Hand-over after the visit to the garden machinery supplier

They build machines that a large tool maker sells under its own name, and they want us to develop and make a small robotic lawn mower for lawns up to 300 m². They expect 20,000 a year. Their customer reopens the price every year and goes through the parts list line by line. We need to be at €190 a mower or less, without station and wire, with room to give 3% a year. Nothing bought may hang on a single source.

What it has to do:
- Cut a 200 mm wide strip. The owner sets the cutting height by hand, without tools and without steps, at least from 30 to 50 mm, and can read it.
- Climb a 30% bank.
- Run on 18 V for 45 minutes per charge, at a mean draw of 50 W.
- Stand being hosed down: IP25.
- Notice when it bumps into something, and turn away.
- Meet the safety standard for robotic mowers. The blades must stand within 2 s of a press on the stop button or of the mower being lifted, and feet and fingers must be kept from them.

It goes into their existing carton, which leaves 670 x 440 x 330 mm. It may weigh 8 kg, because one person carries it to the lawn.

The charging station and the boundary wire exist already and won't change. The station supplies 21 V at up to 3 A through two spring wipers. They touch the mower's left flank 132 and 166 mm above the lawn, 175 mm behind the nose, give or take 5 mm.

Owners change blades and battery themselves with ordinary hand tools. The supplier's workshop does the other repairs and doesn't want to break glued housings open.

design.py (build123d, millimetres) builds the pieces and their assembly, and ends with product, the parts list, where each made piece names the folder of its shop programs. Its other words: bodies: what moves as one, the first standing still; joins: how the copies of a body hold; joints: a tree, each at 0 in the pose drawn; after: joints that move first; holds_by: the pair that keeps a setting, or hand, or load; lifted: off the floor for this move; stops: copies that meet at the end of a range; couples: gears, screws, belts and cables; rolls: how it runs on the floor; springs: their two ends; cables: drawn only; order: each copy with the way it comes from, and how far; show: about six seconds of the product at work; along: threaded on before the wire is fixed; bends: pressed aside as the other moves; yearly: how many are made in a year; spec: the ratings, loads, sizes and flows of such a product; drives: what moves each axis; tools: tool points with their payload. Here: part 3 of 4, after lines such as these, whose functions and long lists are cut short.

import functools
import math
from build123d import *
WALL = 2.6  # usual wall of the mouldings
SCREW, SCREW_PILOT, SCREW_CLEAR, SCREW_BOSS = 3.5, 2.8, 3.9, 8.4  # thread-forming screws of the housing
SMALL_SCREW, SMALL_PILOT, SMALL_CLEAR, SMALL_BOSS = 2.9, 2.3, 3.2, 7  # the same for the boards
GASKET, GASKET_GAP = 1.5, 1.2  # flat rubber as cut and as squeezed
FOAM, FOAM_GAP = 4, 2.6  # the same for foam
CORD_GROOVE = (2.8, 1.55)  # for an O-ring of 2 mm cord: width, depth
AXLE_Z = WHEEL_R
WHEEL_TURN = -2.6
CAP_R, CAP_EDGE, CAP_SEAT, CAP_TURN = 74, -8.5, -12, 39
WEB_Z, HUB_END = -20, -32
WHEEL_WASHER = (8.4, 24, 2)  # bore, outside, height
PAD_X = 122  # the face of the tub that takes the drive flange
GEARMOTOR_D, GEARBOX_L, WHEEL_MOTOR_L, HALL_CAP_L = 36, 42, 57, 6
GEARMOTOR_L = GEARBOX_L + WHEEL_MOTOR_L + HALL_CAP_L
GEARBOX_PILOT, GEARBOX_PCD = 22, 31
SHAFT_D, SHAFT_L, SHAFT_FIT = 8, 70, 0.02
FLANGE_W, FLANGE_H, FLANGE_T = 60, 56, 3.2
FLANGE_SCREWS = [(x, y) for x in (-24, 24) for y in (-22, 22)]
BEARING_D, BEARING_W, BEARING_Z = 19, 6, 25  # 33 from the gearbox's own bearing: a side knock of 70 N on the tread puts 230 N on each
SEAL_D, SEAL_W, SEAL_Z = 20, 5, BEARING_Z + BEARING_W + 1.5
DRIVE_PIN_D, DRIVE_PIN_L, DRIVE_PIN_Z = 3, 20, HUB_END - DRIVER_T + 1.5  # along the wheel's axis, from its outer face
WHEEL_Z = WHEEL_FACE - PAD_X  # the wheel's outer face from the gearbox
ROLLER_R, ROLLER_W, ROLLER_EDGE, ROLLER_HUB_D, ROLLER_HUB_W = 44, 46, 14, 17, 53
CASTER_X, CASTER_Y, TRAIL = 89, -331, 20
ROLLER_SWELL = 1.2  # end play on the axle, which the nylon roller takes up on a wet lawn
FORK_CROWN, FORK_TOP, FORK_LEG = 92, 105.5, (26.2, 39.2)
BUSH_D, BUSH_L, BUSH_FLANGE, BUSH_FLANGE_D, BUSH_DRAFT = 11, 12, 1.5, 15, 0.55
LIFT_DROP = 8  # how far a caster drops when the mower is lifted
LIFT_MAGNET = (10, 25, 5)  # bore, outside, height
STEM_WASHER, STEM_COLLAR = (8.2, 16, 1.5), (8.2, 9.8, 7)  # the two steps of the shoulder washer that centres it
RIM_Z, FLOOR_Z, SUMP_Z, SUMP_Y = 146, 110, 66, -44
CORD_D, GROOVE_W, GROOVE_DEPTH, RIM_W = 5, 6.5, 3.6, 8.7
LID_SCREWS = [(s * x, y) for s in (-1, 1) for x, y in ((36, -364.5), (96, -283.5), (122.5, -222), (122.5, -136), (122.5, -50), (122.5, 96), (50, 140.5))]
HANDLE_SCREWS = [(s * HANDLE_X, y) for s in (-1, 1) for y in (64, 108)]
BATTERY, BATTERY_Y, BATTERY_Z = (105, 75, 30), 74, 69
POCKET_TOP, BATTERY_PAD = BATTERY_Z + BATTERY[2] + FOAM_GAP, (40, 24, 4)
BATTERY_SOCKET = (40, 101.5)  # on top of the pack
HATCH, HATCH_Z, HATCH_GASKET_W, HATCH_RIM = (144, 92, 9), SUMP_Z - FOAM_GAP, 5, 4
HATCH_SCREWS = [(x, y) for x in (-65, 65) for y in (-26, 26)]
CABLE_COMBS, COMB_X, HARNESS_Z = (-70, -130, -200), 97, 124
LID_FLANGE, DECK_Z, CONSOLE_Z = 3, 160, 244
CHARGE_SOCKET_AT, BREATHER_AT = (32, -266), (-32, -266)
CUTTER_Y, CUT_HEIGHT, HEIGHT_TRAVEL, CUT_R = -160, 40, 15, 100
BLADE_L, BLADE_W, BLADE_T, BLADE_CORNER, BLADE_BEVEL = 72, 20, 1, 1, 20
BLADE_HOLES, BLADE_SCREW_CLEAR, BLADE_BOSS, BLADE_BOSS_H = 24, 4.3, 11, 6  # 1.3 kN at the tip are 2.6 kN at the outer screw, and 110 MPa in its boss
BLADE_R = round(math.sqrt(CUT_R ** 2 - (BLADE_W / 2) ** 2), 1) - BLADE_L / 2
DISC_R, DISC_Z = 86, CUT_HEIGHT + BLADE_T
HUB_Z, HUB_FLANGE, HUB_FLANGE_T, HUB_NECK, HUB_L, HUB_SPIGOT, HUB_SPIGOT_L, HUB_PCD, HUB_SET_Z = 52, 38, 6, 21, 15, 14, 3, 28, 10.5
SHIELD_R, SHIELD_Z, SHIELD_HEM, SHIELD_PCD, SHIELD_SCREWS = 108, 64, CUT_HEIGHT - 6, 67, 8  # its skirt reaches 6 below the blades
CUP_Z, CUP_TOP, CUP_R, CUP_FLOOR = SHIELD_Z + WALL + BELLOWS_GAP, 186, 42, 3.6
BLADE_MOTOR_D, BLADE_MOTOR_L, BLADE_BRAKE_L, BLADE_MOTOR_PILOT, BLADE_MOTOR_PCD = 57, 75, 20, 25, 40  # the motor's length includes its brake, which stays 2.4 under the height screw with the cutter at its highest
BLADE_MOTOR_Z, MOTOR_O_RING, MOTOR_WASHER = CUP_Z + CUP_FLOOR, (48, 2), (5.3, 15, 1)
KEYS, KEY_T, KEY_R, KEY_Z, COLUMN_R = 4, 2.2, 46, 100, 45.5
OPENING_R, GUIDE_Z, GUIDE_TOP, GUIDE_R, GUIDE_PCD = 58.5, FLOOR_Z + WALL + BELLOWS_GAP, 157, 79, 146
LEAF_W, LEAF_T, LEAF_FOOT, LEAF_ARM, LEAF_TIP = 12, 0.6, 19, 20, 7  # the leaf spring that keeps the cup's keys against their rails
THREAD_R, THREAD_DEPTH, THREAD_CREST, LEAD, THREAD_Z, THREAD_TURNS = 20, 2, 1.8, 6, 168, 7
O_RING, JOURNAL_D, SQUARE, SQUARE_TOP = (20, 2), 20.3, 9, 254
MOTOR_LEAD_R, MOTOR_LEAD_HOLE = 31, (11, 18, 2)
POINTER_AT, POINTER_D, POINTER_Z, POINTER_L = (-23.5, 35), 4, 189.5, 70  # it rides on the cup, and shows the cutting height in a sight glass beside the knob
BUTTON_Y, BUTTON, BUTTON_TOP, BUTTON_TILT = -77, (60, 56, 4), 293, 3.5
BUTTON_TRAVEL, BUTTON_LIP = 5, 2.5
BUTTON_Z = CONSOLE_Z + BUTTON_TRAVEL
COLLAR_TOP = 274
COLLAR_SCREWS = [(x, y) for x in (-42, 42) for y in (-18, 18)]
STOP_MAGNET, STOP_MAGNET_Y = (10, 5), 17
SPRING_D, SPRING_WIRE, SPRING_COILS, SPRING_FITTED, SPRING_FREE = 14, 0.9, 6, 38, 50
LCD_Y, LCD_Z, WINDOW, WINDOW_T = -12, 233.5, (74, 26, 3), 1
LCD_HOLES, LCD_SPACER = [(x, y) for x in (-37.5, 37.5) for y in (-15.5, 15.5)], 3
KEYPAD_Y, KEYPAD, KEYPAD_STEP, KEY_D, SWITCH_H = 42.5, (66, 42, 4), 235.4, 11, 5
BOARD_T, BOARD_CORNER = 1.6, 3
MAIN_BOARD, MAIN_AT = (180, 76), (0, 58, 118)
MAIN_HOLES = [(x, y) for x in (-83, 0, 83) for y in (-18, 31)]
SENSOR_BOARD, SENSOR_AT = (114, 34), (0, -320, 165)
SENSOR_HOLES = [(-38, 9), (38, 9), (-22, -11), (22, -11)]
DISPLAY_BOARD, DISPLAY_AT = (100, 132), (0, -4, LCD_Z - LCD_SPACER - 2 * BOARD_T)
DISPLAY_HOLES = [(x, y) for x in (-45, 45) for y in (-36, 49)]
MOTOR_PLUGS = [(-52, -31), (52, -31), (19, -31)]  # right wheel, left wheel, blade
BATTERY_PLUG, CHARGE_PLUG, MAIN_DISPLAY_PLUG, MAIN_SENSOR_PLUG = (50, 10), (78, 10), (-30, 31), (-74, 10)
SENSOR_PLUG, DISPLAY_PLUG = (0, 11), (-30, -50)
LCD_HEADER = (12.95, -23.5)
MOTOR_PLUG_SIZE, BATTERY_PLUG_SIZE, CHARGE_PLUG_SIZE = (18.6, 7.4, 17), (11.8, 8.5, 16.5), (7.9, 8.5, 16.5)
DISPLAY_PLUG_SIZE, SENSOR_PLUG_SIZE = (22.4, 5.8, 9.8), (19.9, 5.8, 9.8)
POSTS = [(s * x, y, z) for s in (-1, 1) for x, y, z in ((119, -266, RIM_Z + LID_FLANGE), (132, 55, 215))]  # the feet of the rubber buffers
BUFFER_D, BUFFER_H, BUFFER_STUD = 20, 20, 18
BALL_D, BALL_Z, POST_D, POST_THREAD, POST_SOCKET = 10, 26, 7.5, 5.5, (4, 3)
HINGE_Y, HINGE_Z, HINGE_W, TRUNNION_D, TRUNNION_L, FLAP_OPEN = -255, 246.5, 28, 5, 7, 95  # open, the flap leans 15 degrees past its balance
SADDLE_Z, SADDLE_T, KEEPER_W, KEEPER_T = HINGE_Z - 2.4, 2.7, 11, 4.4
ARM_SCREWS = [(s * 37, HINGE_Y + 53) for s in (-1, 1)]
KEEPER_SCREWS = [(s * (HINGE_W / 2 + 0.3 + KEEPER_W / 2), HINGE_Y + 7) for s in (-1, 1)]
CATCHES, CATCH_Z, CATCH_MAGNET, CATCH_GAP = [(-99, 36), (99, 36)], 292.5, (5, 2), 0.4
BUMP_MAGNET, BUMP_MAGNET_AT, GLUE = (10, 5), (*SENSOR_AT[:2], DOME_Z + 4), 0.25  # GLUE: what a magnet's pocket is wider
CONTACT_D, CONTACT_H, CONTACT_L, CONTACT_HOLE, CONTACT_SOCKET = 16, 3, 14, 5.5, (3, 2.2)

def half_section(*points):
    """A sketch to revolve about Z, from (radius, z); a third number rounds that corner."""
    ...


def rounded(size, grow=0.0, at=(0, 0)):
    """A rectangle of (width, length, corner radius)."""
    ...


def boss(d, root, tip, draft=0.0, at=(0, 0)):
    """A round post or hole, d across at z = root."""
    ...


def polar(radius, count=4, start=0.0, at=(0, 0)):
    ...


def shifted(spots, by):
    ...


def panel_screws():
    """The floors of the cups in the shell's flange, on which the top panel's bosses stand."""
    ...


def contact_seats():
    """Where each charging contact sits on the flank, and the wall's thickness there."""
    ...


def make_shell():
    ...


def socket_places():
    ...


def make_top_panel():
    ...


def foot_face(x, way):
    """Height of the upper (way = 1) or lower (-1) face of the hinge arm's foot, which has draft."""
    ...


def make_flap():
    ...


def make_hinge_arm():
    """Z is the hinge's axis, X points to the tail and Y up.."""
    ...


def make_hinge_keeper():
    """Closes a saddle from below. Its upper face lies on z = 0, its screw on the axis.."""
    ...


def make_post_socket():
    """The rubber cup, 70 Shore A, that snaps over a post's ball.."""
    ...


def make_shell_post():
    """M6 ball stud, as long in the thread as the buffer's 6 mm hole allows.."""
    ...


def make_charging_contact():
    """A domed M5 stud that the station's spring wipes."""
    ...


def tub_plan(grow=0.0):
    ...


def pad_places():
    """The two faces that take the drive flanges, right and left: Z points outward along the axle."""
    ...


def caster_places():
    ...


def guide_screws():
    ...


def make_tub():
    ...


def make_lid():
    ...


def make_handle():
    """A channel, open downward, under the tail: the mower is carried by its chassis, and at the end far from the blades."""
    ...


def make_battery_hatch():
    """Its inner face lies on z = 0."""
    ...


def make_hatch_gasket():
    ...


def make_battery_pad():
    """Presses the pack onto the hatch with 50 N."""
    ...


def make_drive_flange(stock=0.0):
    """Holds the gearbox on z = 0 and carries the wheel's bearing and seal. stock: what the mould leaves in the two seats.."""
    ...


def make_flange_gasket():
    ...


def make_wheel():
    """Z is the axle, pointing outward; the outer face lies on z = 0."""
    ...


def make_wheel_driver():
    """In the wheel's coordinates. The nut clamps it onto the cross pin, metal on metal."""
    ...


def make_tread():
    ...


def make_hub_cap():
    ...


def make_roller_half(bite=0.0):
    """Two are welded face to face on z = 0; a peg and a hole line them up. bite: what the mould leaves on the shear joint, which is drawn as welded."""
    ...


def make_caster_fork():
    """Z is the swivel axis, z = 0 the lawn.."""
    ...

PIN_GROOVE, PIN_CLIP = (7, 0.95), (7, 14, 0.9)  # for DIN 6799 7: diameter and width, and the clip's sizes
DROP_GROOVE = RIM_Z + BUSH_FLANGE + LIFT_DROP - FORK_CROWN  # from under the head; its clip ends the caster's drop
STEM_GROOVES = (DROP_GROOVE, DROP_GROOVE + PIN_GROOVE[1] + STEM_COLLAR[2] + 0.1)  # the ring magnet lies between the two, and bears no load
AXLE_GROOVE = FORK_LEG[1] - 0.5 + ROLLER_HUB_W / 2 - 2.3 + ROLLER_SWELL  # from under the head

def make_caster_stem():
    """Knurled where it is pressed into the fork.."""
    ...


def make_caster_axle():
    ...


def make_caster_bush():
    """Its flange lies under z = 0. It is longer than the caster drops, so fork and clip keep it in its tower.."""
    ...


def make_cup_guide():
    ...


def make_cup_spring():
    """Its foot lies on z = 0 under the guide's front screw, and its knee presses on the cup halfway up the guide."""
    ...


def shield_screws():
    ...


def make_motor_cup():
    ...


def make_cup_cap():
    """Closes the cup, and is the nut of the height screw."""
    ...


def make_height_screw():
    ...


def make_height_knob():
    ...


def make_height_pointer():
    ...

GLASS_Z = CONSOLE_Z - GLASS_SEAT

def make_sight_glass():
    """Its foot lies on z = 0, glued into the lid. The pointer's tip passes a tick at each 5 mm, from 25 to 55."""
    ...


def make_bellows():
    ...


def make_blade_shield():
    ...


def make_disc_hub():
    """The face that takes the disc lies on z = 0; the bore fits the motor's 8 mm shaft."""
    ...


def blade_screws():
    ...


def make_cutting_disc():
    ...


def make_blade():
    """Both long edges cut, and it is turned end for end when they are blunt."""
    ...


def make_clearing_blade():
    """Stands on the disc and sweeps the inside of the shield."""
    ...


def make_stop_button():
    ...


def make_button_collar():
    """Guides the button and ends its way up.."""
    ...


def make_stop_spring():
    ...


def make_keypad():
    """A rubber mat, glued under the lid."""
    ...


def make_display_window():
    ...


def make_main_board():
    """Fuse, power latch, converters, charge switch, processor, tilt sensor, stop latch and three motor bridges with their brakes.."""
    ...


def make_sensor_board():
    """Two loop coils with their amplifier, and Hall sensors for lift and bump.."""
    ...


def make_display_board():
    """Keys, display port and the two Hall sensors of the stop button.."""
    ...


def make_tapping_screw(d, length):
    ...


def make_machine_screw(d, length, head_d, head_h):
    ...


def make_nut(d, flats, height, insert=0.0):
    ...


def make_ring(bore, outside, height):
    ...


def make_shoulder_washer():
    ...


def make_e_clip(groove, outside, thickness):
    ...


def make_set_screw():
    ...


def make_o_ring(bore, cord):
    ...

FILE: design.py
def make_shaft_seal():
    r, out = SHAFT_D / 2, SEAL_D / 2
    with BuildPart() as seal:
        revolve(half_section((out - 1, 0), (out, 0), (out, SEAL_W), (r + 0.8, SEAL_W), (r, 1.2), (r + 0.6, 0.4), (r + 1.5, 0.4), (r + 1.8, SEAL_W - 1), (out - 1, SEAL_W - 1)), Axis.Z)
    return seal.part


def make_gearmotor():
    """Gearbox, motor and the cap over its Hall board; the flange face lies on z = 0."""
    r, joint = GEARMOTOR_D / 2, -GEARBOX_L - WHEEL_MOTOR_L
    with BuildPart() as case:
        revolve(half_section((0, -GEARMOTOR_L), (r - 1.5, -GEARMOTOR_L), (r - 0.5, 1 - GEARMOTOR_L), (r - 0.5, joint), (r, joint), (r, -GEARBOX_L - 1), (r - 0.6, -GEARBOX_L - 1), (r - 0.6, -GEARBOX_L), (r, -GEARBOX_L), (r, -0.5), (r - 0.5, 0),
                             (GEARBOX_PILOT / 2, 0), (GEARBOX_PILOT / 2, 2), (SHAFT_D / 2 + 0.03, 2), (SHAFT_D / 2 + 0.03, -12), (0, -12)), Axis.Z)
        add([boss(3, 0, -7, 0, at) for at in polar(GEARBOX_PCD / 2, 4, 45)], mode=Mode.SUBTRACT)
    return case.part


def make_gearmotor_shaft():
    r = (SHAFT_D - SHAFT_FIT) / 2
    with BuildPart() as shaft:
        revolve(half_section((0, -11.9), (r, -11.9), (r, SHAFT_L - 0.8), (r - 0.8, SHAFT_L), (0, SHAFT_L)), Axis.Z)
        with Locations((0, 0, WHEEL_Z + DRIVE_PIN_Z)):
            Cylinder(DRIVE_PIN_D / 2, 2 * SHAFT_D, rotation=(0, 90, 0), mode=Mode.SUBTRACT)
    return shaft.part


def make_blade_motor():
    """The flange face lies on z = 0, the shaft points down, and the brake is on top."""
    r = BLADE_MOTOR_D / 2
    with BuildPart() as case:
        revolve(half_section((SHAFT_D / 2 + 0.03, -2), (BLADE_MOTOR_PILOT / 2, -2), (BLADE_MOTOR_PILOT / 2, 0), (r, 0), (r, 10), (r - 0.6, 10), (r - 0.6, BLADE_MOTOR_L - BLADE_BRAKE_L), (r, BLADE_MOTOR_L - BLADE_BRAKE_L), (r, BLADE_MOTOR_L - 2),
                             (r - 2, BLADE_MOTOR_L), (0, BLADE_MOTOR_L), (0, 40), (SHAFT_D / 2 + 0.03, 40)), Axis.Z)
        add([boss(5, 0, 9, 0, at) for at in polar(BLADE_MOTOR_PCD / 2, 4, 45)], mode=Mode.SUBTRACT)
    return case.part


SPINDLE_END, SPINDLE_FLAT = HUB_Z - HUB_SPIGOT_L + 0.5 - BLADE_MOTOR_Z, 3.5


def make_blade_motor_shaft():
    shoulder = HUB_Z + HUB_L - BLADE_MOTOR_Z
    with BuildPart() as shaft:
        revolve(half_section((2, SPINDLE_END), (SHAFT_D / 2 - 0.4, SPINDLE_END), (SHAFT_D / 2 - 0.02, SPINDLE_END + 0.4), (SHAFT_D / 2 - 0.02, shoulder), (6, shoulder), (6, -2.1), (SHAFT_D / 2, -2.1), (SHAFT_D / 2, 39.9), (0, 39.9),
                             (0, SPINDLE_END + 11), (2, SPINDLE_END + 11)), Axis.Z)
        with Locations((SPINDLE_FLAT, 0, shoulder - 1)):
            Box(2, SHAFT_D, 8, align=(Align.MIN, Align.CENTER, Align.MAX), mode=Mode.SUBTRACT)
    return shaft.part


def make_battery():
    """Five 18650 cells in series with protection board and thermistor, in their case."""
    with BuildPart() as pack:
        extrude(rounded((*BATTERY[:2], 6)), BATTERY[2])
        chamfer(pack.edges().group_by(Axis.Z)[-1], 1.5)
    return pack.part


def make_housing_seal():
    with BuildPart() as cord:
        path = tub_plan(GROOVE_W / 2).outer_wire()
        with BuildSketch(Plane(path @ 0, z_dir=path % 0)):
            Circle(CORD_D / 2)
        sweep(path=path)
    return cord.part


def make_buffer():
    """The stud points down, the upper plate is tapped."""
    r = BUFFER_D / 2
    with BuildPart() as buffer:
        revolve(half_section((0, -BUFFER_STUD), (2.3, -BUFFER_STUD), (3, 0.7 - BUFFER_STUD), (3, 0), (r - 0.3, 0), (r - 0.3, 2), (r, 2), (r, BUFFER_H - 2), (r - 0.3, BUFFER_H - 2), (r - 0.3, BUFFER_H), (3, BUFFER_H), (3, BUFFER_H - 6), (0, BUFFER_H - 6)), Axis.Z)
    return buffer.part


def make_charge_socket():
    """M12 A-coded panel socket; its flange seals on z = 0."""
    with BuildPart() as socket:
        revolve(half_section((0, -19), (3.5, -19), (3.5, -15), (8, -15), (8, 0), (10, 0), (10, 3.6), (9.6, 4), (6, 4), (6, -5), (4.2, -5), (4.2, 3.5), (0, 3.5)), Axis.Z)
    return socket.part


def make_charge_socket_nut():
    with BuildPart() as nut:
        with BuildSketch(Plane.XY.offset(-5)):
            RegularPolygon(19 / 2, 6, major_radius=False)
            Circle(8.04, mode=Mode.SUBTRACT)
        extrude(amount=3)
    return nut.part


def make_hood_plug():
    """M12 A-coded angled plug; its lead leaves along X."""
    with BuildPart() as plug:
        revolve(half_section((4.35, 0.4), (5, 0.4), (5, 14.1), (9.5, 14.1), (9.5, 16.5), (0, 16.5), (0, 9), (4.35, 9)), Axis.Z)
        with Locations((0, 0, 26)):
            Box(19, 19, 19)
            Cylinder(8.7, 29, rotation=(0, 90, 0), align=(Align.CENTER, Align.CENTER, Align.MIN))
        chamfer(plug.edges().filter_by(Axis.Y).group_by(Axis.Z)[-1].sort_by(Axis.X)[0], 6)
    return plug.part


def make_hood_plug_ring():
    with BuildPart() as ring:
        revolve(half_section((5.1, 0), (5.6, 0), (6, 0.4), (6, 8.5), (10, 8.5), (10, 14), (5.1, 14)), Axis.Z)
        with PolarLocations(10, 24):
            Box(0.7, 0.7, 40, mode=Mode.SUBTRACT)
    return ring.part


def make_breather():
    with BuildPart() as vent:
        revolve(half_section((4, -10), (5.3, -10), (6, -9.3), (6, 0), (8.5, 0), (8.5, 3), (7, 4.5), (0, 4.5), (0, 1), (4, 1)), Axis.Z)
    return vent.part


LUG_RING_T, THIN_NUT = 0.75, 2.5


def make_cable_lug():
    with BuildPart() as lug:
        Cylinder(4, LUG_RING_T, align=(Align.CENTER, Align.CENTER, Align.MIN))
        Box(8, 2.8, LUG_RING_T, align=(Align.MIN, Align.CENTER, Align.MIN))
        add(Solid.make_cylinder(2.15, 10, Plane((7, 0, 1.65), z_dir=(1, 0, 0))))
        Hole(2.65, 4)
    return lug.part


CLIP_D, CLIP_W, CLIP_T, CLIP_REACH = 4.4, 10, 1.2, 10.5


def make_cable_clip():
    """Its two legs are screwed together on z = 0; the cable runs along Y."""
    r = CLIP_D / 2 + CLIP_T
    with BuildPart() as clip:
        with BuildSketch(Plane.XZ):
            with Locations((-CLIP_REACH, 0)):
                Rectangle(CLIP_REACH, 2 * CLIP_T, align=(Align.MIN, Align.MIN))
            with Locations((-CLIP_REACH, r)):
                Circle(r)
                Circle(CLIP_D / 2, mode=Mode.SUBTRACT)
        extrude(amount=CLIP_W / 2, both=True)
        Cylinder(CLIP_W / 2, 2 * CLIP_T, align=(Align.CENTER, Align.CENTER, Align.MIN))
        Hole(SCREW_CLEAR / 2)
    return clip.part


def make_plug(size):
    with BuildPart() as plug:
        Box(size[0], size[1], 0.58 * size[2], align=(Align.CENTER, Align.CENTER, Align.MIN))
        Box(size[0] - 1.6, size[1] - 1.4, size[2], align=(Align.CENTER, Align.CENTER, Align.MIN))
        with Locations((0, size[1] / 2, 0.4 * size[2])):
            Box(3, 1.6, 0.5 * size[2], align=(Align.CENTER, Align.CENTER, Align.MIN))
    return plug.part


def make_display_header():
    with BuildPart() as header:
        Box(16 * 2.54, 2.5, 2.5, align=(Align.CENTER, Align.CENTER, Align.MIN))
        with GridLocations(2.54, 0, 16, 1):
            Box(0.64, 0.64, LCD_SPACER, align=(Align.CENTER, Align.CENTER, Align.MIN))
    return header.part


def make_display():
    """16 x 2 characters; its board's front face lies on z = 0."""
    with BuildPart() as module:
        Box(80, 36, BOARD_T, align=(Align.CENTER, Align.CENTER, Align.MAX))
        Box(71.3, 24.3, 7.6, align=(Align.CENTER, Align.CENTER, Align.MIN))
        with Locations((0, 0, 7.6)):
            Box(64.5, 16, 1, mode=Mode.SUBTRACT)
        with Locations(*LCD_HOLES):
            Hole(1.25)
    return module.part


# ================================================================ places
FLIP = Rot(180, 0, 0)
PADS = pad_places()
SHAFTS = [pad * Rot(0, 0, WHEEL_TURN) for pad in PADS]
WHEELS = [shaft * Pos(0, 0, WHEEL_Z) for shaft in SHAFTS]
CASTERS = [Pos(x, y) for x, y in caster_places()]
ROLLERS = [caster * Pos(0, TRAIL, ROLLER_R) for caster in CASTERS]
AXLES = [roller * Pos(2.3 - ROLLER_HUB_W / 2 - ROLLER_SWELL / 2, 0) * Rot(0, 90, 0) for roller in ROLLERS]  # in the middle of their end play
MAGNET_SEAT = FORK_CROWN + DROP_GROOVE + PIN_GROOVE[1]
CUTTER = Pos(0, CUTTER_Y)
BLADES = [CUTTER * Rot(0, 0, turn) * Pos(BLADE_R, 0) for turn in (180, 0)]
STOP = Pos(0, BUTTON_Y)
LCD_POSTS = [Pos(x, y, LCD_Z) for x, y in shifted(LCD_HOLES, (0, LCD_Y))]
HOOD_PLUG = Pos(*CHARGE_SOCKET_AT, DECK_Z - 4.5) * Rot(0, 0, 180)
PANEL_SEATS = [Pos(x, y, z - WALL) * FLIP for x, y, z in panel_screws()]
CLIP_SEAT = min(PANEL_SEATS, key=lambda seat: (seat.position - Vector(200, CUTTER_Y, 200)).length)  # this screw also holds the hood's lead
CLIP = CLIP_SEAT * Rot(0, 0, 45)
HINGE = Plane((0, HINGE_Y, HINGE_Z), x_dir=(0, 1, 0), z_dir=(1, 0, 0)).location
CONTACT_FACES = [plane.location for plane, _ in contact_seats()]
CONTACT_BACKS = [plane.location * Pos(0, 0, -wall - 0.02) * FLIP for plane, wall in contact_seats()]


def on_board(at, spot, height=0.0):
    return [at[0] + spot[0], at[1] + spot[1], at[2] + BOARD_T + height]


if __name__ == "__main__":
    screw_13, screw_16, small_screw = make_tapping_screw(SCREW, 13), make_tapping_screw(SCREW, 16), make_tapping_screw(SMALL_SCREW, 9.5)
    m3_screw, m4_screw, m5_screw = make_machine_screw(3, 8, 5.6, 2.4), make_machine_screw(4, 8, 7.6, 2.2), make_machine_screw(5, 12, 9.5, 2.75)
    gearmotor, gearmotor_shaft, flange, flange_gasket, shaft_seal = make_gearmotor(), make_gearmotor_shaft(), make_drive_flange(), make_flange_gasket(), make_shaft_seal()
    outer_ring, inner_ring = make_ring(11.6, BEARING_D, BEARING_W), make_ring(SHAFT_D, 11.5, BEARING_W)
    drive_pin, wheel, tread, hub_cap, wheel_washer, wheel_nut = make_ring(0, DRIVE_PIN_D, DRIVE_PIN_L), make_wheel(), make_tread(), make_hub_cap(), make_ring(*WHEEL_WASHER), make_nut(8, 13, 6.8, 2.4)
    driver, motor_washer, sensor_plug = make_wheel_driver(), make_ring(*MOTOR_WASHER), make_plug(SENSOR_PLUG_SIZE)

    fork, stem, axle, bush, roller_half = make_caster_fork(), make_caster_stem(), make_caster_axle(), make_caster_bush(), make_roller_half()
    stem_washer, lift_magnet, pin_clip = make_shoulder_washer(), make_ring(*LIFT_MAGNET), make_e_clip(*PIN_CLIP)
    blade, clearing_blade, blade_screw, blade_nut = make_blade(), make_clearing_blade(), make_machine_screw(4, 16, 7.6, 2.2), make_nut(4, 7, 3.2, 1.8)
    buffer, buffer_nut, post, socket, catch_magnet = make_buffer(), make_nut(6, 10, 5.2, 1.8), make_shell_post(), make_post_socket(), make_ring(0, *CATCH_MAGNET)
    keeper, contact, contact_nut, lug, lug_nut = make_hinge_keeper(), make_charging_contact(), make_nut(5, 8, THIN_NUT), make_cable_lug(), make_nut(5, 8, 4.7, 1.5)
    motor_plug, display_plug, battery_plug = make_plug(MOTOR_PLUG_SIZE), make_plug(DISPLAY_PLUG_SIZE), make_plug(BATTERY_PLUG_SIZE)
    lcd_spacer, lcd_screw, lcd_nut = make_ring(2.2, 4, LCD_SPACER), make_machine_screw(2, 10, 4, 1.6), make_nut(2, 4, 1.6)
    assembly = Compound(children=[
        # chassis
        Location() * make_tub(),  # Tub-1
        Location() * make_lid(),  # Lid-1
        Pos(0, 0, RIM_Z - GROOVE_DEPTH / 2) * make_housing_seal(),  # Housing seal-1
        *[Pos(x, y, RIM_Z + LID_FLANGE) * screw_16 for x, y in LID_SCREWS],  # Lid screw
        Pos(*BREATHER_AT, DECK_Z) * make_breather(),  # Breather-1
        Pos(*BREATHER_AT, DECK_Z - WALL) * FLIP * make_nut(12, 17, 5),  # Breather nut-1
        Pos(*CHARGE_SOCKET_AT, DECK_Z) * make_charge_socket(),  # Charge socket-1
        Pos(*CHARGE_SOCKET_AT, DECK_Z - WALL + 2) * make_charge_socket_nut(),  # Charge socket nut-1
        Pos(0, BATTERY_Y, BATTERY_Z) * make_battery(),  # Battery-1
        Pos(0, BATTERY_Y, POCKET_TOP - (FOAM + FOAM_GAP) / 2) * make_battery_pad(),  # Battery pad-1
        Pos(0, BATTERY_Y, HATCH_Z) * make_battery_hatch(),  # Battery hatch-1
        Pos(0, BATTERY_Y, HATCH_Z - (FOAM - FOAM_GAP) / 2) * make_hatch_gasket(),  # Hatch gasket-1
        *[Pos(x, BATTERY_Y + y, HATCH_Z - WALL) * FLIP * screw_13 for x, y in HATCH_SCREWS],  # Hatch screw
        Location() * make_handle(),  # Handle-1
        *[Pos(x, y, SUMP_Z - WALL) * FLIP * screw_13 for x, y in HANDLE_SCREWS],  # Handle screw
        # wheel drives: right, then left
        *[pad * flange for pad in PADS],  # Drive flange
        *[pad * Pos(0, 0, -(GASKET + GASKET_GAP) / 2) * flange_gasket for pad in PADS],  # Flange gasket
        *[pad * Pos(x, y, FLANGE_T) * screw_13 for pad in PADS for x, y in FLANGE_SCREWS],  # Flange screw
        *[pad * gearmotor for pad in PADS],  # Gearmotor
        *[shaft * gearmotor_shaft for shaft in SHAFTS],  # Gearmotor shaft
        *[pad * Pos(x, y, FLANGE_T) * m3_screw for pad in PADS for x, y in polar(GEARBOX_PCD / 2, 4, 45)],  # Gearbox screw
        *[pad * Pos(0, 0, BEARING_Z) * outer_ring for pad in PADS],  # Bearing outer ring
        *[pad * Pos(0, 0, BEARING_Z) * inner_ring for pad in PADS],  # Bearing inner ring
        *[pad * Pos(0, 0, SEAL_Z) * shaft_seal for pad in PADS],  # Shaft seal
        *[place * Pos(-DRIVE_PIN_L / 2, 0, DRIVE_PIN_Z) * Rot(0, 90, 0) * drive_pin for place in WHEELS],  # Drive pin
        *[place * driver for place in WHEELS],  # Wheel driver
        *[place * wheel for place in WHEELS],  # Wheel
        *[place * tread for place in WHEELS],  # Tread
        *[place * Pos(0, 0, WEB_Z) * wheel_washer for place in WHEELS],  # Wheel washer
        *[place * Pos(0, 0, WEB_Z + WHEEL_WASHER[2]) * wheel_nut for place in WHEELS],  # Wheel nut
        *[place * Rot(0, 0, CAP_TURN) * hub_cap for place in WHEELS],  # Hub cap
        # casters: right, then left
        *[place * seat * bush for place in CASTERS for seat in (Pos(0, 0, FORK_TOP + BUSH_FLANGE), Pos(0, 0, RIM_Z) * FLIP)],  # Caster bush
        *[place * fork for place in CASTERS],  # Caster fork
        *[place * Pos(0, 0, FORK_CROWN) * stem for place in CASTERS],  # Caster stem
        *[place * Pos(0, 0, MAGNET_SEAT) * stem_washer for place in CASTERS],  # Stem washer
        *[place * Pos(0, 0, MAGNET_SEAT + STEM_WASHER[2]) * lift_magnet for place in CASTERS],  # Lift magnet
        *[place * Pos(0, 0, FORK_CROWN + z + 0.02) * pin_clip for place in CASTERS for z in STEM_GROOVES],  # Stem clip
        *[place * axle for place in AXLES],  # Caster axle
        *[place * Pos(0, 0, AXLE_GROOVE + 0.02) * pin_clip for place in AXLES],  # Axle clip
        *[place * Rot(0, turn, 0) * roller_half for place in ROLLERS for turn in (-90, 90)],  # Roller half
        # cutter
        CUTTER * make_cup_guide(),  # Cup guide-1
        CUTTER * Pos(0, 0, GUIDE_Z + WALL) * make_cup_spring(),  # Cup spring-1
        *[CUTTER * Pos(x, y, GUIDE_Z + WALL + LEAF_T * (y < 0 and abs(x) < LEAF_W)) * screw_13 for x, y in guide_screws()],  # Guide screw
        CUTTER * make_bellows(),  # Bellows-1
        CUTTER * make_motor_cup(),  # Motor cup-1
        CUTTER * make_cup_cap(),  # Cup cap-1
        *[CUTTER * Pos(x, y, CUP_TOP + WALL) * screw_13 for x, y in polar(COLUMN_R, KEYS, 45)],  # Cap screw
        CUTTER * Pos(0, 0, BLADE_MOTOR_Z - CORD_GROOVE[1] / 2) * make_o_ring(*MOTOR_O_RING),  # Motor O-ring-1
        CUTTER * Pos(0, 0, BLADE_MOTOR_Z) * make_blade_motor(),  # Blade motor-1
        CUTTER * Pos(0, 0, BLADE_MOTOR_Z) * make_blade_motor_shaft(),  # Blade motor shaft-1
        *[CUTTER * Pos(x, y, CUP_Z) * FLIP * motor_washer for x, y in polar(BLADE_MOTOR_PCD / 2, 4, 45)],  # Motor washer
        *[CUTTER * Pos(x, y, CUP_Z - MOTOR_WASHER[2]) * FLIP * m5_screw for x, y in polar(BLADE_MOTOR_PCD / 2, 4, 45)],  # Motor screw
        CUTTER * make_blade_shield(),  # Blade shield-1
        *[CUTTER * Pos(x, y, SHIELD_Z) * FLIP * screw_13 for x, y in shield_screws()],  # Shield screw
        CUTTER * Pos(0, 0, HUB_Z) * make_disc_hub(),  # Disc hub-1
        CUTTER * Pos(SPINDLE_FLAT + 6, 0, HUB_Z + HUB_SET_Z) * Rot(0, 90, 0) * make_set_screw(),  # Set screw-1
        CUTTER * Pos(0, 0, HUB_Z - HUB_SPIGOT_L) * FLIP * make_ring(4.3, 12, 1),  # Hub washer-1
        CUTTER * Pos(0, 0, HUB_Z - HUB_SPIGOT_L - 1) * FLIP * make_machine_screw(4, 10, 7.6, 2.2),  # Hub screw-1
        CUTTER * make_cutting_disc(),  # Cutting disc-1
        *[CUTTER * Pos(x, y, HUB_Z - WALL) * FLIP * m4_screw for x, y in polar(HUB_PCD / 2, 4, 45)],  # Disc screw
        *[place * Pos(0, 0, CUT_HEIGHT) * blade for place in BLADES],  # Blade
        *[place * Pos(0, 0, DISC_Z + BLADE_BOSS_H) * clearing_blade for place in BLADES],  # Clearing blade
        *[CUTTER * Pos(x, y, CUT_HEIGHT) * FLIP * blade_screw for x, y in blade_screws()],  # Blade screw
        *[CUTTER * Pos(x, y, DISC_Z + BLADE_BOSS_H + BLADE_T) * blade_nut for x, y in blade_screws()],  # Blade nut
        CUTTER * make_height_screw(),  # Height screw-1
        CUTTER * Pos(0, 0, CONSOLE_Z - CORD_GROOVE[0] / 2) * make_o_ring(*O_RING),  # Knob O-ring-1
        CUTTER * make_height_knob(),  # Height knob-1
        CUTTER * Pos(0, 0, SQUARE_TOP + WALL) * screw_13,  # Knob screw-1
        CUTTER * Pos(*POINTER_AT, POINTER_Z) * make_height_pointer(),  # Height pointer-1
        CUTTER * Pos(*POINTER_AT, GLASS_Z) * make_sight_glass(),  # Sight glass-1
        # console
        STOP * make_stop_button(),  # Stop button-1
        STOP * Pos(0, STOP_MAGNET_Y, BUTTON_Z + 0.5) * make_ring(0, *STOP_MAGNET),  # Stop magnet-1
        STOP * Pos(0, 0, CONSOLE_Z) * make_stop_spring(),  # Stop spring-1
        STOP * make_button_collar(),  # Button collar-1
        *[STOP * Pos(x, y, CONSOLE_Z + WALL) * screw_13 for x, y in COLLAR_SCREWS],  # Collar screw
        Pos(0, LCD_Y, CONSOLE_Z - WINDOW_T) * make_display_window(),  # Display window-1
        Pos(0, KEYPAD_Y, DISPLAY_AT[2] + BOARD_T) * make_keypad(),  # Keypad-1
        # boards and plugs
        Pos(DISPLAY_AT) * make_display_board(),  # Display board-1
        Pos(0, LCD_Y, LCD_Z) * make_display(),  # Display-1
        Pos(*on_board(DISPLAY_AT, LCD_HEADER)) * make_display_header(),  # Display header-1
        *[place * Pos(0, 0, -BOARD_T - LCD_SPACER) * lcd_spacer for place in LCD_POSTS],  # Display spacer
        *[place * lcd_screw for place in LCD_POSTS],  # Display screw
        *[place * Pos(0, 0, -2 * BOARD_T - LCD_SPACER) * FLIP * lcd_nut for place in LCD_POSTS],  # Display nut
        *[Pos(*on_board(DISPLAY_AT, at, -BOARD_T)) * FLIP * small_screw for at in DISPLAY_HOLES],  # Display board screw
        Pos(MAIN_AT) * make_main_board(),  # Main board-1
        *[Pos(*on_board(MAIN_AT, at)) * small_screw for at in MAIN_HOLES],  # Main board screw
        Pos(SENSOR_AT) * make_sensor_board(),  # Sensor board-1
        *[Pos(*on_board(SENSOR_AT, at)) * small_screw for at in SENSOR_HOLES],  # Sensor board screw
        *[Pos(*on_board(MAIN_AT, at)) * motor_plug for at in MOTOR_PLUGS],  # Motor plug
        Pos(*on_board(MAIN_AT, BATTERY_PLUG)) * battery_plug,  # Battery plug-1
        Pos(*BATTERY_SOCKET, BATTERY_Z + BATTERY[2]) * battery_plug,  # Battery plug-2
        Pos(*on_board(MAIN_AT, CHARGE_PLUG)) * make_plug(CHARGE_PLUG_SIZE),  # Charge plug-1
        Pos(*on_board(MAIN_AT, MAIN_SENSOR_PLUG)) * sensor_plug,  # Sensor plug-1
        Pos(*on_board(SENSOR_AT, SENSOR_PLUG, -BOARD_T)) * FLIP * sensor_plug,  # Sensor plug-2
        Pos(*on_board(MAIN_AT, MAIN_DISPLAY_PLUG)) * display_plug,  # Display plug-1
        Pos(*on_board(DISPLAY_AT, DISPLAY_PLUG, -BOARD_T)) * FLIP * display_plug,  # Display plug-2
        # hood
        *[Pos(at) * buffer for at in POSTS],  # Buffer
        *[Pos(x, y, z - LID_FLANGE) * FLIP * buffer_nut for x, y, z in POSTS],  # Buffer nut
        *[Pos(x, y, z + BUFFER_H) * post for x, y, z in POSTS],  # Shell post
        *[Pos(at) * socket for at in socket_places()],  # Post socket
        Location() * make_shell(),  # Shell-1
        Location() * make_top_panel(),  # Top panel-1
        CLIP * make_cable_clip(),  # Cable clip-1
        *[seat * Pos(0, 0, 2 * CLIP_T if seat is CLIP_SEAT else 0) * screw_13 for seat in PANEL_SEATS],  # Panel screw
        Pos(BUMP_MAGNET_AT) * make_ring(0, *BUMP_MAGNET),  # Bump magnet-1
        Location() * make_flap(),  # Flap-1
        HINGE * make_hinge_arm(),  # Hinge arm-1
        *[Pos(x, y, foot_face(x, -1)) * FLIP * screw_13 for x, y in ARM_SCREWS],  # Arm screw
        *[Pos(x, y, SADDLE_Z) * keeper for x, y in KEEPER_SCREWS],  # Hinge keeper
        *[Pos(x, y, SADDLE_Z - KEEPER_T) * FLIP * screw_13 for x, y in KEEPER_SCREWS],  # Keeper screw
        *[Pos(x, y, z) * catch_magnet for z in (CATCH_Z - CATCH_GAP - CATCH_MAGNET[1], CATCH_Z) for x, y in CATCHES],  # Catch magnet
        *[place * contact for place in CONTACT_FACES],  # Charging contact
        *[place * contact_nut for place in CONTACT_BACKS],  # Contact nut
        *[place * Pos(0, 0, THIN_NUT) * lug for place in CONTACT_BACKS],  # Cable lug
        *[place * Pos(0, 0, THIN_NUT + LUG_RING_T) * lug_nut for place in CONTACT_BACKS],  # Lug nut
        HOOD_PLUG * make_hood_plug(),  # Hood plug-1
        HOOD_PLUG * make_hood_plug_ring(),  # Hood plug ring-1
    ])


# ================================================================ the product
WHITE, SLATE, RED, BLACK = "#e9e9e5 plastic", "#2f3546 plastic", "#c22a35 plastic", "#1f2024 plastic"
SIDES = ((1, "right", -1), (2, "left", 1))
ABOVE, BELOW = (0, 0, 1), (0, 0, -1)


def made(folder, material, finish, **more):
    return {"folder": folder, "material": material, "finish": finish, **more}


def bought(name, material, finish, grams, **more):
    return {"bought": name, "material": material, "finish": finish, "grams": grams, **more}


def stainless(name):
    return {"bought": name, "material": "stainless steel 304", "finish": "stainless steel"}


def thread(male, d, pitch, start, end):
    return {"male": male, "d": d, "pitch": pitch, "from": list(start), "to": list(end)}


def copies(name, last, first=1):
    return [f"{name}-{k}" for k in range(first, last + 1)]


def put(names, way=None, travel=40, **more):
    return {"put": [names] if isinstance(names, str) else names, **({"from": list(way), "travel": travel} if way else {}), **more}


def group(name, *steps):
    return {"group": name, "steps": list(steps)}


def point(place, *local):
    return [round(v, 2) for v in (place * Pos(*local)).position]


def direction(place, *local):
    return [round(v, 4) for v in (place * Pos(*local)).position - place.position]


def drive_steps(k, side, s):
    out, inward = (s, 0, 0), (-s, 0, 0)
    return [
        group(f"{side} drive", put(f"Drive flange-{k}"), put([f"Bearing outer ring-{k}", f"Bearing inner ring-{k}"], inward, 40),  # pressed by its outer ring
              put([f"Gearmotor-{k}", f"Gearmotor shaft-{k}"], inward, 80), put(copies("Gearbox screw", 4 * k, 4 * k - 3), out, 30),
              put(f"Shaft seal-{k}", out, 45),  # over a fitting sleeve that covers thread and cross hole
              put(f"Flange gasket-{k}", inward, 115), put(f"Drive pin-{k}", direction(WHEELS[k - 1], 1, 0, 0), 25)),
        put(f"@{side} drive", out, 125), put(copies("Flange screw", 4 * k, 4 * k - 3), out, 25)]


def wheel_steps(k, side, s):
    out = (s, 0, 0)
    return [group(f"{side} wheel", put(f"Wheel-{k}"), put(f"Tread-{k}", in_place="poured")),  # the tread is injected over the wheel
            put(f"Wheel driver-{k}", out), put(f"@{side} wheel", out, 45), put(f"Wheel washer-{k}", out), put(f"Wheel nut-{k}", out), put(f"Hub cap-{k}", out)]


def caster_steps(k, side, s):
    return [
        group(f"{side} roller", put(f"Roller half-{2 * k - 1}"), put(f"Roller half-{2 * k}", (1, 0, 0), 10)),
        group(f"{side} caster", put(f"Caster fork-{k}"), put(f"Caster stem-{k}", BELOW, 80), put(f"@{side} roller", (-1, 0, 0), 70), put(f"Caster axle-{k}", (-1, 0, 0), 75), put(f"Axle clip-{k}", ABOVE, 15)),
        put(f"Caster bush-{2 * k - 1}", BELOW, 15), put(f"Caster bush-{2 * k}", ABOVE, 15), put(f"@{side} caster", BELOW, 70),
        put(f"Stem clip-{2 * k - 1}", (-1, 0, 0), 15), put(f"Stem washer-{k}", ABOVE, 15), put(f"Lift magnet-{k}", ABOVE, 15), put(f"Stem clip-{2 * k}", (-1, 0, 0), 15)]


def fixed(*stations):
    """Points and headings of a cable's way through the chassis."""
    return [["chassis", list(at), list(heading)] for at, heading in stations]


def along_combs(s):
    return [((s * COMB_X, 0, AXLE_Z + 26), (0, -1, 0)), *(((s * COMB_X, y, HARNESS_Z), (0, -1, 0)) for y in CABLE_COMBS)]


THROUGH_CLIP = [(point(CLIP, -CLIP_REACH, y, CLIP_D / 2 + CLIP_T), direction(CLIP, 0, -1, 0)) for y in (8, -6)]  # behind it the hood's lead splits into its two wires
GEARMOTOR_NAME = "brushless planetary gear motor 36 mm, 18 V, 139:1, 25 rpm, 3 N m, Hall sensors, 8 mm shaft with cross hole and M8 end"
BLADE_MOTOR_NAME = "brushless motor 57 mm, 18 V, 45 W, 3400 rpm, 0.12 N m, Hall sensors, two sealed ball bearings, 8 mm shaft with flat, spring-closed brake 0.3 N m, 4 W"  # 0.9 ohm between phases at most, so that the shorted windings brake too
CHARGE_SOCKET_NAME, HOOD_PLUG_NAME = "circular connector M12 A, 3 pins, panel, front mount, 250 V, 4 A", "circular cable plug M12 A, 3 pins, angled, 250 V, 4 A"

product = {
    "name": "Robotic lawn mower",
    "yearly": 20000,
    "pieces": {
        "Shell": made("shell", "ASA", WHITE),
        "Top panel": made("top_panel", "ASA", SLATE),
        "Flap": made("flap", "ASA", WHITE),
        "Hinge arm": made("hinge_arm", "PA6-GF30", BLACK),
        "Hinge keeper": made("hinge_keeper", "PA6-GF30", BLACK),
        "Post socket": made("post_socket", "rubber EPDM", "black rubber"),
        "Shell post": made("shell_post", "cold-heading steel C10C", "zinc steel", threads=[thread(True, 6, 1, (0, 0, -POST_THREAD), (0, 0, -1))]),
        "Charging contact": made("charging_contact", "brass C260", "nickel", threads=[thread(True, 5, 0.8, (0, 0, -CONTACT_L), (0, 0, -1))]),
        "Tub": made("tub", "PP-GF30", BLACK),
        "Lid": made("lid", "ASA", BLACK),
        "Battery hatch": made("battery_hatch", "PP-GF30", BLACK),
        "Handle": made("handle", "PP-GF30", BLACK),
        "Hatch gasket": made("hatch_gasket", "foam", "black rubber"),  # closed-cell EPDM, as is the pad
        "Battery pad": made("battery_pad", "foam", "black rubber"),
        "Drive flange": made("drive_flange", "PBT-GF30", BLACK),  # it takes up no water, so the bearing stays tight
        "Flange gasket": made("flange_gasket", "rubber EPDM", "black rubber"),
        "Wheel": made("wheel", "PP", RED),
        "Wheel driver": made("wheel_driver", "sintered stainless steel", "stainless steel"),
        "Tread": made("tread", "TPE", "black rubber"),
        "Hub cap": made("hub_cap", "ASA", WHITE),
        "Caster fork": made("caster_fork", "PA6-GF30", BLACK),
        "Caster stem": made("caster_stem", "stainless steel 304", "stainless steel"),
        "Caster axle": made("caster_axle", "stainless steel 304", "stainless steel"),
        "Caster bush": made("caster_bush", "acetal (POM)", "white plastic"),
        "Roller half": made("roller_half", "PA6", BLACK),
        "Cup guide": made("cup_guide", "acetal (POM)", "#6d7076 plastic"),
        "Cup spring": made("cup_spring", "stainless spring steel 301", "stainless steel", flexible=True),
        "Motor cup": made("motor_cup", "PP-GF30", BLACK),
        "Cup cap": made("cup_cap", "PA6-GF30", BLACK),
        "Height screw": made("height_screw", "acetal (POM)", "white plastic"),
        "Height knob": made("height_knob", "acetal (POM)", RED),
        "Height pointer": made("height_pointer", "acrylic", RED),
        "Sight glass": made("sight_glass", "PC", "clear"),
        "Bellows": made("bellows", "rubber EPDM", "black rubber"),
        "Blade shield": made("blade_shield", "PP", BLACK),
        "Disc hub": made("disc_hub", "aluminium 6061-T6", "aluminium"),
        "Cutting disc": made("cutting_disc", "PA6-GF30", BLACK),
        "Blade": made("blade", "stainless steel 420", "stainless steel"),
        "Clearing blade": made("clearing_blade", "stainless steel 420", "stainless steel"),
        "Stop button": made("stop_button", "ASA", RED),
        "Button collar": made("button_collar", "acetal (POM)", BLACK),
        "Stop spring": made("stop_spring", "stainless steel 304", "stainless steel"),
        "Keypad": made("keypad", "rubber EPDM", "#9a9da3 plastic"),
        "Display window": made("display_window", "PC", "clear"),
        "Main board": made("main_board", "FR4", "green"),
        "Sensor board": made("sensor_board", "FR4", "green"),
        "Display board": made("display_board", "FR4", "green"),
        "Gearmotor": bought(GEARMOTOR_NAME, "steel", "steel", 410, threads=[thread(False, 3, 0.5, (x, y, 0), (x, y, -7)) for x, y in polar(GEARBOX_PCD / 2, 4, 45)]),
        "Gearmotor shaft": bought(GEARMOTOR_NAME, "stainless steel 420", "steel", 31, threads=[thread(True, 8, 1.25, (0, 0, SHAFT_L), (0, 0, WHEEL_Z + WEB_Z - 1))]),
        "Blade motor": bought(BLADE_MOTOR_NAME, "steel and aluminium", "aluminium", 616, threads=[thread(False, 5, 0.8, (x, y, 0), (x, y, 9)) for x, y in polar(BLADE_MOTOR_PCD / 2, 4, 45)]),
        "Blade motor shaft": bought(BLADE_MOTOR_NAME, "stainless steel 420", "steel", 24, threads=[thread(False, 4, 0.7, (0, 0, SPINDLE_END), (0, 0, SPINDLE_END + 11))]),
        "Battery": bought("lithium-ion battery pack 18 V 3 Ah, five 18650 cells, with protection board and thermistor", "cells in a plastic case", "#2a56a0 plastic", 350),
        "Display": bought("character LCD module 1602, 16 x 2, 80 x 36, 5 V", "glass and epoxy board", "#5f7f4f plastic", 33),
        "Display header": bought("pin header 1 x 16, 2.54 mm", "PBT and brass", "black plastic", 1),
        "Motor plug": bought("Micro-Fit 3.0 header and latching plug, 10 poles, 8.5 A", "PA66", "black plastic", 3),
        "Battery plug": bought("JST VH header and latching plug, 3 poles, 10 A", "PA66", "white plastic", 2),
        "Charge plug": bought("JST VH header and latching plug, 2 poles, 10 A", "PA66", "white plastic", 2),
        "Sensor plug": bought("JST XH header and plug, 7 poles", "PA66", "white plastic", 1),
        "Display plug": bought("JST XH header and plug, 8 poles", "PA66", "white plastic", 1),
        "Cable lug": bought("crimp ring terminal M5, 0.5-1.5 mm2", "copper", "tin", 1),
        "Cable clip": bought("nylon cable clip for a 4.5 mm cable, 10 wide, with a 3.9 mm hole", "PA6", "black plastic", 0.6),
        "Housing seal": bought("endless EPDM foam cord, 5 mm", "foam", "black rubber", 14),
        "Breather": bought("screw-in vent M12 x 1.5 with PTFE membrane and sealing ring, IP67", "PA6", "black plastic", 2, threads=[thread(True, 12, 1.5, (0, 0, 0), (0, 0, -10))]),
        "Charge socket": bought(CHARGE_SOCKET_NAME, "brass, nickel plated", "nickel", 21, threads=[thread(True, 16, 1.5, (0, 0, -15), (0, 0, 0)), thread(False, 12, 1, (0, 0, -5), (0, 0, 4))]),
        "Charge socket nut": bought(CHARGE_SOCKET_NAME, "brass, nickel plated", "nickel", 3, threads=[thread(False, 16, 1.5, (0, 0, -5), (0, 0, -2))]),
        "Hood plug": bought(HOOD_PLUG_NAME, "PA66", "black plastic", 9),
        "Hood plug ring": bought(HOOD_PLUG_NAME, "brass, nickel plated", "nickel", 14, threads=[thread(True, 12, 1, (0, 0, 0), (0, 0, 8.5))]),
        "Breather nut": bought("nylon locknut M12 x 1.5", "PA6", "black plastic", 1, threads=[thread(False, 12, 1.5, (0, 0, 0), (0, 0, 5))]),
        "Buffer": bought("rubber buffer mount 20 x 20 M6, stud 18 mm and tapped hole", "rubber and zinc steel", "black rubber", 20,
                         threads=[thread(True, 6, 1, (0, 0, 0), (0, 0, -BUFFER_STUD)), thread(False, 6, 1, (0, 0, BUFFER_H), (0, 0, BUFFER_H - 6))]),
        "Bearing outer ring": {"bought": "BEARING 698"},  # the sealed kind, 698-2RS; its balls and seals are left out
        "Bearing inner ring": {"bought": "BEARING 698"},
        "Shaft seal": bought("rotary shaft seal TC 8 x 20 x 5, NBR, with dust lip", "rubber NBR", "black rubber", 1),
        "Knob O-ring": {"bought": "ORING 20x2"},
        "Motor O-ring": {"bought": "ORING 48x2"},
        "Lift magnet": bought("ring magnet 25 x 10 x 5, magnetised along, neodymium, epoxy coated", "neodymium", "black paint", 15.5),  # 4.5 mT on the lawn, 1.8 dropped, none if lost: under 3 is a lift
        "Bump magnet": {"bought": "MAGNET 10x5"},  # 36 mT straight over its sensor; 2 mm of the hood's travel any way take 2 mT off that, and 4 mm take 8
        "Stop magnet": {"bought": "MAGNET 10x5"},  # north pole down: 6 mT at its sensors, 13 when pressed; all but 3 to 9 is a stop
        "Catch magnet": {"bought": "MAGNET 5x2"},  # the two pairs hold the flap shut with about 7 N
        "Drive pin": bought("hardened dowel pin 3 m6 x 20, stainless steel C1, ISO 8734", "stainless steel 420, hardened", "stainless steel", 1.1),
        "Hub washer": bought("large washer ISO7093 M4, 12 x 1, stainless steel", "stainless steel 304", "stainless steel", 0.8),
        "Motor washer": bought("large washer ISO7093 M5, 15 x 1, stainless steel", "stainless steel 304", "stainless steel", 1.2),
        "Wheel washer": bought("large washer ISO7093 M8, 24 x 2, stainless steel", "stainless steel 304", "stainless steel", 6.3),
        "Stem washer": bought("nylon shoulder washer M8, flange 16 x 1.5, collar 9.8 x 5.5", "PA6", "white plastic", 0.4),
        "Display spacer": bought("round spacer M2 x 3, bore 2.2, outside 4, nylon", "PA6", "white plastic", 0.03),
        "Gearbox screw": bought("self-sealing pan head screw M3 x 8, with O-ring under the head and locking patch", "stainless steel 304", "stainless steel", 0.7, threads=[thread(True, 3, 0.5, (0, 0, 0), (0, 0, -8))]),
        **{f"{name} screw": stainless("TAPPING 3.5x13") for name in ("Hatch", "Handle", "Flange", "Guide", "Cap", "Shield", "Knob", "Collar", "Panel", "Arm", "Keeper")},
        **{f"{name} screw": stainless("TAPPING 2.9x9.5") for name in ("Main board", "Sensor board", "Display board")},
        # the screws of motor, hub, disc and display, the set screw and the shell posts have a locking patch, which the standards' names leave out
        **{name: stainless(standard) for name, standard in {
            "Lid screw": "TAPPING 3.5x16", "Motor screw": "ISO7380 M5x12", "Hub screw": "ISO7380 M4x10", "Disc screw": "ISO7380 M4x8", "Blade screw": "ISO7380 M4x16", "Set screw": "ISO4026 M4x6",
            "Display screw": "ISO7045 M2x10", "Display nut": "ISO4032 M2", "Blade nut": "ISO10511 M4", "Contact nut": "ISO4035 M5", "Lug nut": "ISO7040 M5", "Buffer nut": "ISO7040 M6",
            "Wheel nut": "ISO7040 M8", "Stem clip": "DIN6799 7", "Axle clip": "DIN6799 7"}.items()},
    },
    "bodies": {
        "chassis": ["Tub-1"],
        **{f"{side} wheel": [f"{name}-{k}" for name in ("Wheel", "Tread", "Hub cap", "Wheel washer", "Wheel nut", "Wheel driver", "Drive pin", "Gearmotor shaft", "Bearing inner ring")] for k, side, _ in SIDES},
        **{f"{side} caster": [f"{name}-{k}" for name in ("Caster fork", "Caster stem", "Stem washer", "Lift magnet", "Caster axle", "Axle clip")] + copies("Stem clip", 2 * k, 2 * k - 1) for k, side, _ in SIDES},
        **{f"{side} roller": copies("Roller half", 2 * k, 2 * k - 1) for k, side, _ in SIDES},
        "cutter": ["Motor cup-1", "Cup cap-1", "Blade motor-1", "Motor O-ring-1", "Blade shield-1", "Height pointer-1", *copies("Cap screw", 4), *copies("Motor washer", 4), *copies("Motor screw", 4), *copies("Shield screw", SHIELD_SCREWS)],
        "disc": ["Blade motor shaft-1", "Disc hub-1", "Set screw-1", "Hub washer-1", "Hub screw-1", "Cutting disc-1", *copies("Disc screw", 4), *copies("Blade", 2), *copies("Clearing blade", 2), *copies("Blade screw", 4), *copies("Blade nut", 4)],
        "knob": ["Height knob-1", "Height screw-1", "Knob screw-1"],
        "button": ["Stop button-1", "Stop magnet-1"],
        "flap": ["Flap-1", "Hinge arm-1", *copies("Arm screw", 2), *copies("Catch magnet", 4, 3)],
    },
    "joins": [
        *[[f"{a}-{k}", f"{b}-{k}", how] for k in (1, 2) for a, b, how in (
            ("Tread", "Wheel", "overmould"), ("Hub cap", "Wheel", "snap"), ("Drive pin", "Gearmotor shaft", "press"), ("Shaft seal", "Drive flange", "press"), ("Caster stem", "Caster fork", "press"),
            ("Bearing outer ring", "Drive flange", "press"), ("Bearing inner ring", "Gearmotor shaft", "glue"))],  # the shaft slides into its bearing, with retaining compound
        # the cross pins are m6 in H7, and drawn without their few microns of interference
        *[[f"Roller half-{n}", f"Roller half-{n + 1}", "weld"] for n in (1, 3)],  # ultrasonic
        *[[bush, "Tub-1", "press"] for bush in copies("Caster bush", 4)],
        *[[socket, "Top panel-1", "glue"] for socket in copies("Post socket", 4)],
        *[[f"Post socket-{n}", f"Shell post-{n}", "snap"] for n in range(1, 5)],
        *[[f"Catch magnet-{n}", "Top panel-1" if n < 3 else "Flap-1", "glue"] for n in range(1, 5)],
        ["Bump magnet-1", "Top panel-1", "glue"], ["Stop magnet-1", "Stop button-1", "glue"], ["Display window-1", "Lid-1", "glue"], ["Keypad-1", "Lid-1", "glue"],
        ["Height pointer-1", "Cup cap-1", "glue"], ["Sight glass-1", "Lid-1", "glue"],
        ["Battery pad-1", "Battery-1", "glue"],  # self-adhesive
        ["Battery plug-2", "Battery-1", "solder"],  # its header is soldered to the protection board inside the pack
        *[[plug, "Main board-1", "solder"] for plug in (*copies("Motor plug", 3), "Battery plug-1", "Charge plug-1", "Sensor plug-1", "Display plug-1")],
        ["Sensor plug-2", "Sensor board-1", "solder"], ["Display plug-2", "Display board-1", "solder"], ["Display header-1", "Display board-1", "solder"], ["Display-1", "Display header-1", "solder"],
    ],

    "joints": [
        *[{"name": f"{side} wheel", "type": "hinge", "on": "chassis", "moves": f"{side} wheel", "at": [s * PAD_X, 0, AXLE_Z], "axis": [1, 0, 0]} for _, side, s in SIDES],
        *[{"name": f"{side} caster", "type": "turn-slide", "on": "chassis", "moves": f"{side} caster", "at": [s * CASTER_X, CASTER_Y, FORK_TOP], "axis": [0, 0, 1], "range": {"slide": [-LIFT_DROP, 0]}, "lifted": True} for _, side, s in SIDES],
        *[{"name": f"{side} roller", "type": "hinge", "on": f"{side} caster", "moves": f"{side} roller", "at": [s * CASTER_X, CASTER_Y + TRAIL, ROLLER_R], "axis": [1, 0, 0]} for _, side, s in SIDES],
        # five turns from stop to stop; the sight glass shows the height, and the knob passes one tick for each millimetre
        {"name": "knob", "type": "hinge", "on": "chassis", "moves": "knob", "at": [0, CUTTER_Y, CONSOLE_Z], "axis": [0, 0, 1], "range": [-360 * HEIGHT_TRAVEL / LEAD, 360 * HEIGHT_TRAVEL / LEAD], "after": {"flap": FLAP_OPEN},
         "holds_by": ["Knob O-ring-1", "Height screw-1"]},
        {"name": "height", "type": "slide", "on": "chassis", "moves": "cutter", "at": [0, CUTTER_Y, GUIDE_TOP], "axis": [0, 0, 1], "range": [-HEIGHT_TRAVEL, HEIGHT_TRAVEL]},
        {"name": "disc", "type": "hinge", "on": "cutter", "moves": "disc", "at": [0, CUTTER_Y, BLADE_MOTOR_Z], "axis": [0, 0, 1]},
        {"name": "stop", "type": "slide", "on": "chassis", "moves": "button", "at": [0, BUTTON_Y, COLLAR_TOP], "axis": [0, 0, -1], "range": [0, BUTTON_TRAVEL]},
        {"name": "flap", "type": "hinge", "on": "chassis", "moves": "flap", "at": [0, HINGE_Y, HINGE_Z], "axis": [1, 0, 0], "range": [0, FLAP_OPEN], "holds_by": "hand"},  # magnets keep it shut and its weight keeps it open
    ],
    "stops": [
        {"joint": "height", "at": -HEIGHT_TRAVEL, "between": ["Motor cup-1", "Cup guide-1"]},
        {"joint": "height", "at": HEIGHT_TRAVEL, "between": ["Cup cap-1", "Height screw-1"]},
        {"joint": "stop", "at": 0, "between": ["Stop button-1", "Button collar-1"]},
        {"joint": "stop", "at": BUTTON_TRAVEL, "between": ["Stop button-1", "Lid-1"]},
        {"joint": "flap", "at": 0, "between": ["Flap-1", "Top panel-1"]},
        {"joint": "flap", "at": FLAP_OPEN, "between": ["Hinge arm-1", "Top panel-1"]},
        *[{"joint": f"{side} caster.slide", "at": at, "between": [part, f"Caster bush-{2 * k - low}"]} for k, side, _ in SIDES for at, part, low in ((0, f"Caster fork-{k}", 1), (-LIFT_DROP, f"Stem clip-{2 * k - 1}", 0))],
    ],
    "couples": [{"follows": "height", "drive": "knob", "ratio": -LEAD / 360, "between": ["Cup cap-1", "Height screw-1"]}],
    "bends": [["Cup spring-1", "Motor cup-1"]],
    "springs": [{"copy": "Stop spring-1", "from": ["chassis", [0, BUTTON_Y, CONSOLE_Z]], "to": ["button", [0, BUTTON_Y, CONSOLE_Z + SPRING_FITTED]]},
                {"copy": "Bellows-1", "from": ["cutter", [0, CUTTER_Y, SHIELD_Z + WALL]], "to": ["chassis", [0, CUTTER_Y, GUIDE_Z]]}],
    "drives": [
        *[{"joint": f"{side} wheel", "by": [f"Gearmotor-{k}", f"Gearmotor shaft-{k}"], "rated": 3, "peak": 4.5, "speed": 143, "brake": False} for k, side, _ in SIDES],
        # the blade's peak is what 5 A from its bridge give; it runs either way round, so that both edges wear; to stop, it is shorted like the wheels, and a spring closes its brake
        {"joint": "disc", "by": ["Blade motor-1", "Blade motor shaft-1"], "rated": 0.12, "peak": 0.2, "speed": 3400 * 6, "brake": True},
    ],
    "tools": [{"on": "Blade-2", "at": [CUT_R - 1, CUTTER_Y, CUT_HEIGHT], "payload_kg": 0}],
    "rolls": {"along": [0, -1, 0], "wheels": [*([f"{side} wheel", f"Tread-{k}"] for k, side, _ in SIDES), *([f"{side} roller", *copies("Roller half", 2 * k, 2 * k - 1)] for k, side, _ in SIDES)]},
    # Supply rails
    #   VBAT   18 V (15 to 21), 3 Ah pack, fused at 10 A on the main board; 3 A while mowing, 8 A at most
    #   VM     VBAT behind the stop switch Q1, which conducts only while the latch U8 holds RUN; feeds the three bridges and the coil of the blade's brake
    #   +12V   regulator U9 from VM, 10 mA: gate drivers of the blade's bridge
    #   +5V    step-down converter U1, 0.3 A: Hall sensors, display; it runs while the power key, the charger or the processor holds it on
    #   +3V3   regulator U2, 0.1 A: processor, latch, tilt sensor, sensor board
    #   CHARGE 21 V, 3 A from the station's charger through the two contacts, the hood's M12 plug, fuse F2, a shunt and the charge switch Q8, Q9;
    #          the processor closes it between 0 and 45 C of the cells, and opens it when the current has fallen to 0.1 A
    # Loads and inputs
    #   right and left motor: bridges U4, U5 (5.5 A peak; they take 1.5 A); blade motor: six 8 mOhm transistors (3 A, 5 at most, 0.4 W); one 8-core lead each, with its three Hall sensors; the blade's has two more cores for its brake
    #   brakes: whenever RUN is low, three transistors short each motor's windings (the blade's carry 9 A at first), and Q10 cuts the coil of the blade's spring-closed brake (0.2 A), so the blade stands within a second
    #   stop button: two Hall sensors, each with a window comparator, on the display board; either clears the latch, which only the processor sets again; display and keys on I2C; 8-core harness
    #   two lift sensors, bump sensor, two loop coils: sensor board, 7-core harness;  cell temperature: third core of the battery lead
    #   tilt: U7 on the main board; a tail that is raised on the casters shows as a sudden pitch while both wheels' currents fall to idle
    "cables": [
        # its loop lets the pack come out of the hatch to be unplugged
        {"d": 4.5, "finish": "red plastic", "through": fixed(((*BATTERY_SOCKET, BATTERY_Z + BATTERY[2] + BATTERY_PLUG_SIZE[2]), ABOVE), ((*BATTERY_SOCKET, 124), ABOVE), ((20, 104, 143), (-1, 0, 0)), ((-12, 86, 146), (0, -1, 0.1)),
                                                             ((10, 68, 153), (1, 0, 0.15)), (on_board(MAIN_AT, BATTERY_PLUG, BATTERY_PLUG_SIZE[2]), BELOW))},
        *[{"d": 5, "finish": "black rubber", "through": fixed(((s * (PAD_X - GEARMOTOR_L), s * -7, AXLE_Z + 6), (-s, 0, 0)), ((s, s * -7, AXLE_Z + 22), ABOVE), ((s, s * -7, 152), ABOVE),
                                                              (on_board(MAIN_AT, MOTOR_PLUGS[k - 1], 32), BELOW), (on_board(MAIN_AT, MOTOR_PLUGS[k - 1], MOTOR_PLUG_SIZE[2]), BELOW))} for k, _, s in SIDES],
        {"d": 5, "finish": "black rubber", "through": [["cutter", [0, CUTTER_Y + 24, BLADE_MOTOR_Z + BLADE_MOTOR_L], ABOVE], ["cutter", [0, CUTTER_Y + MOTOR_LEAD_R, CUP_TOP - 6], ABOVE], ["cutter", [0, CUTTER_Y + MOTOR_LEAD_R, CUP_TOP + 3], ABOVE],
                                                       ["cutter", [0, CUTTER_Y + 66, CUP_TOP], BELOW], *fixed(((5, -55, 142), (0.2, 1, 0)), ((19, 8, 155), (0, 1, 0)), (on_board(MAIN_AT, MOTOR_PLUGS[2], MOTOR_PLUG_SIZE[2]), BELOW))]},
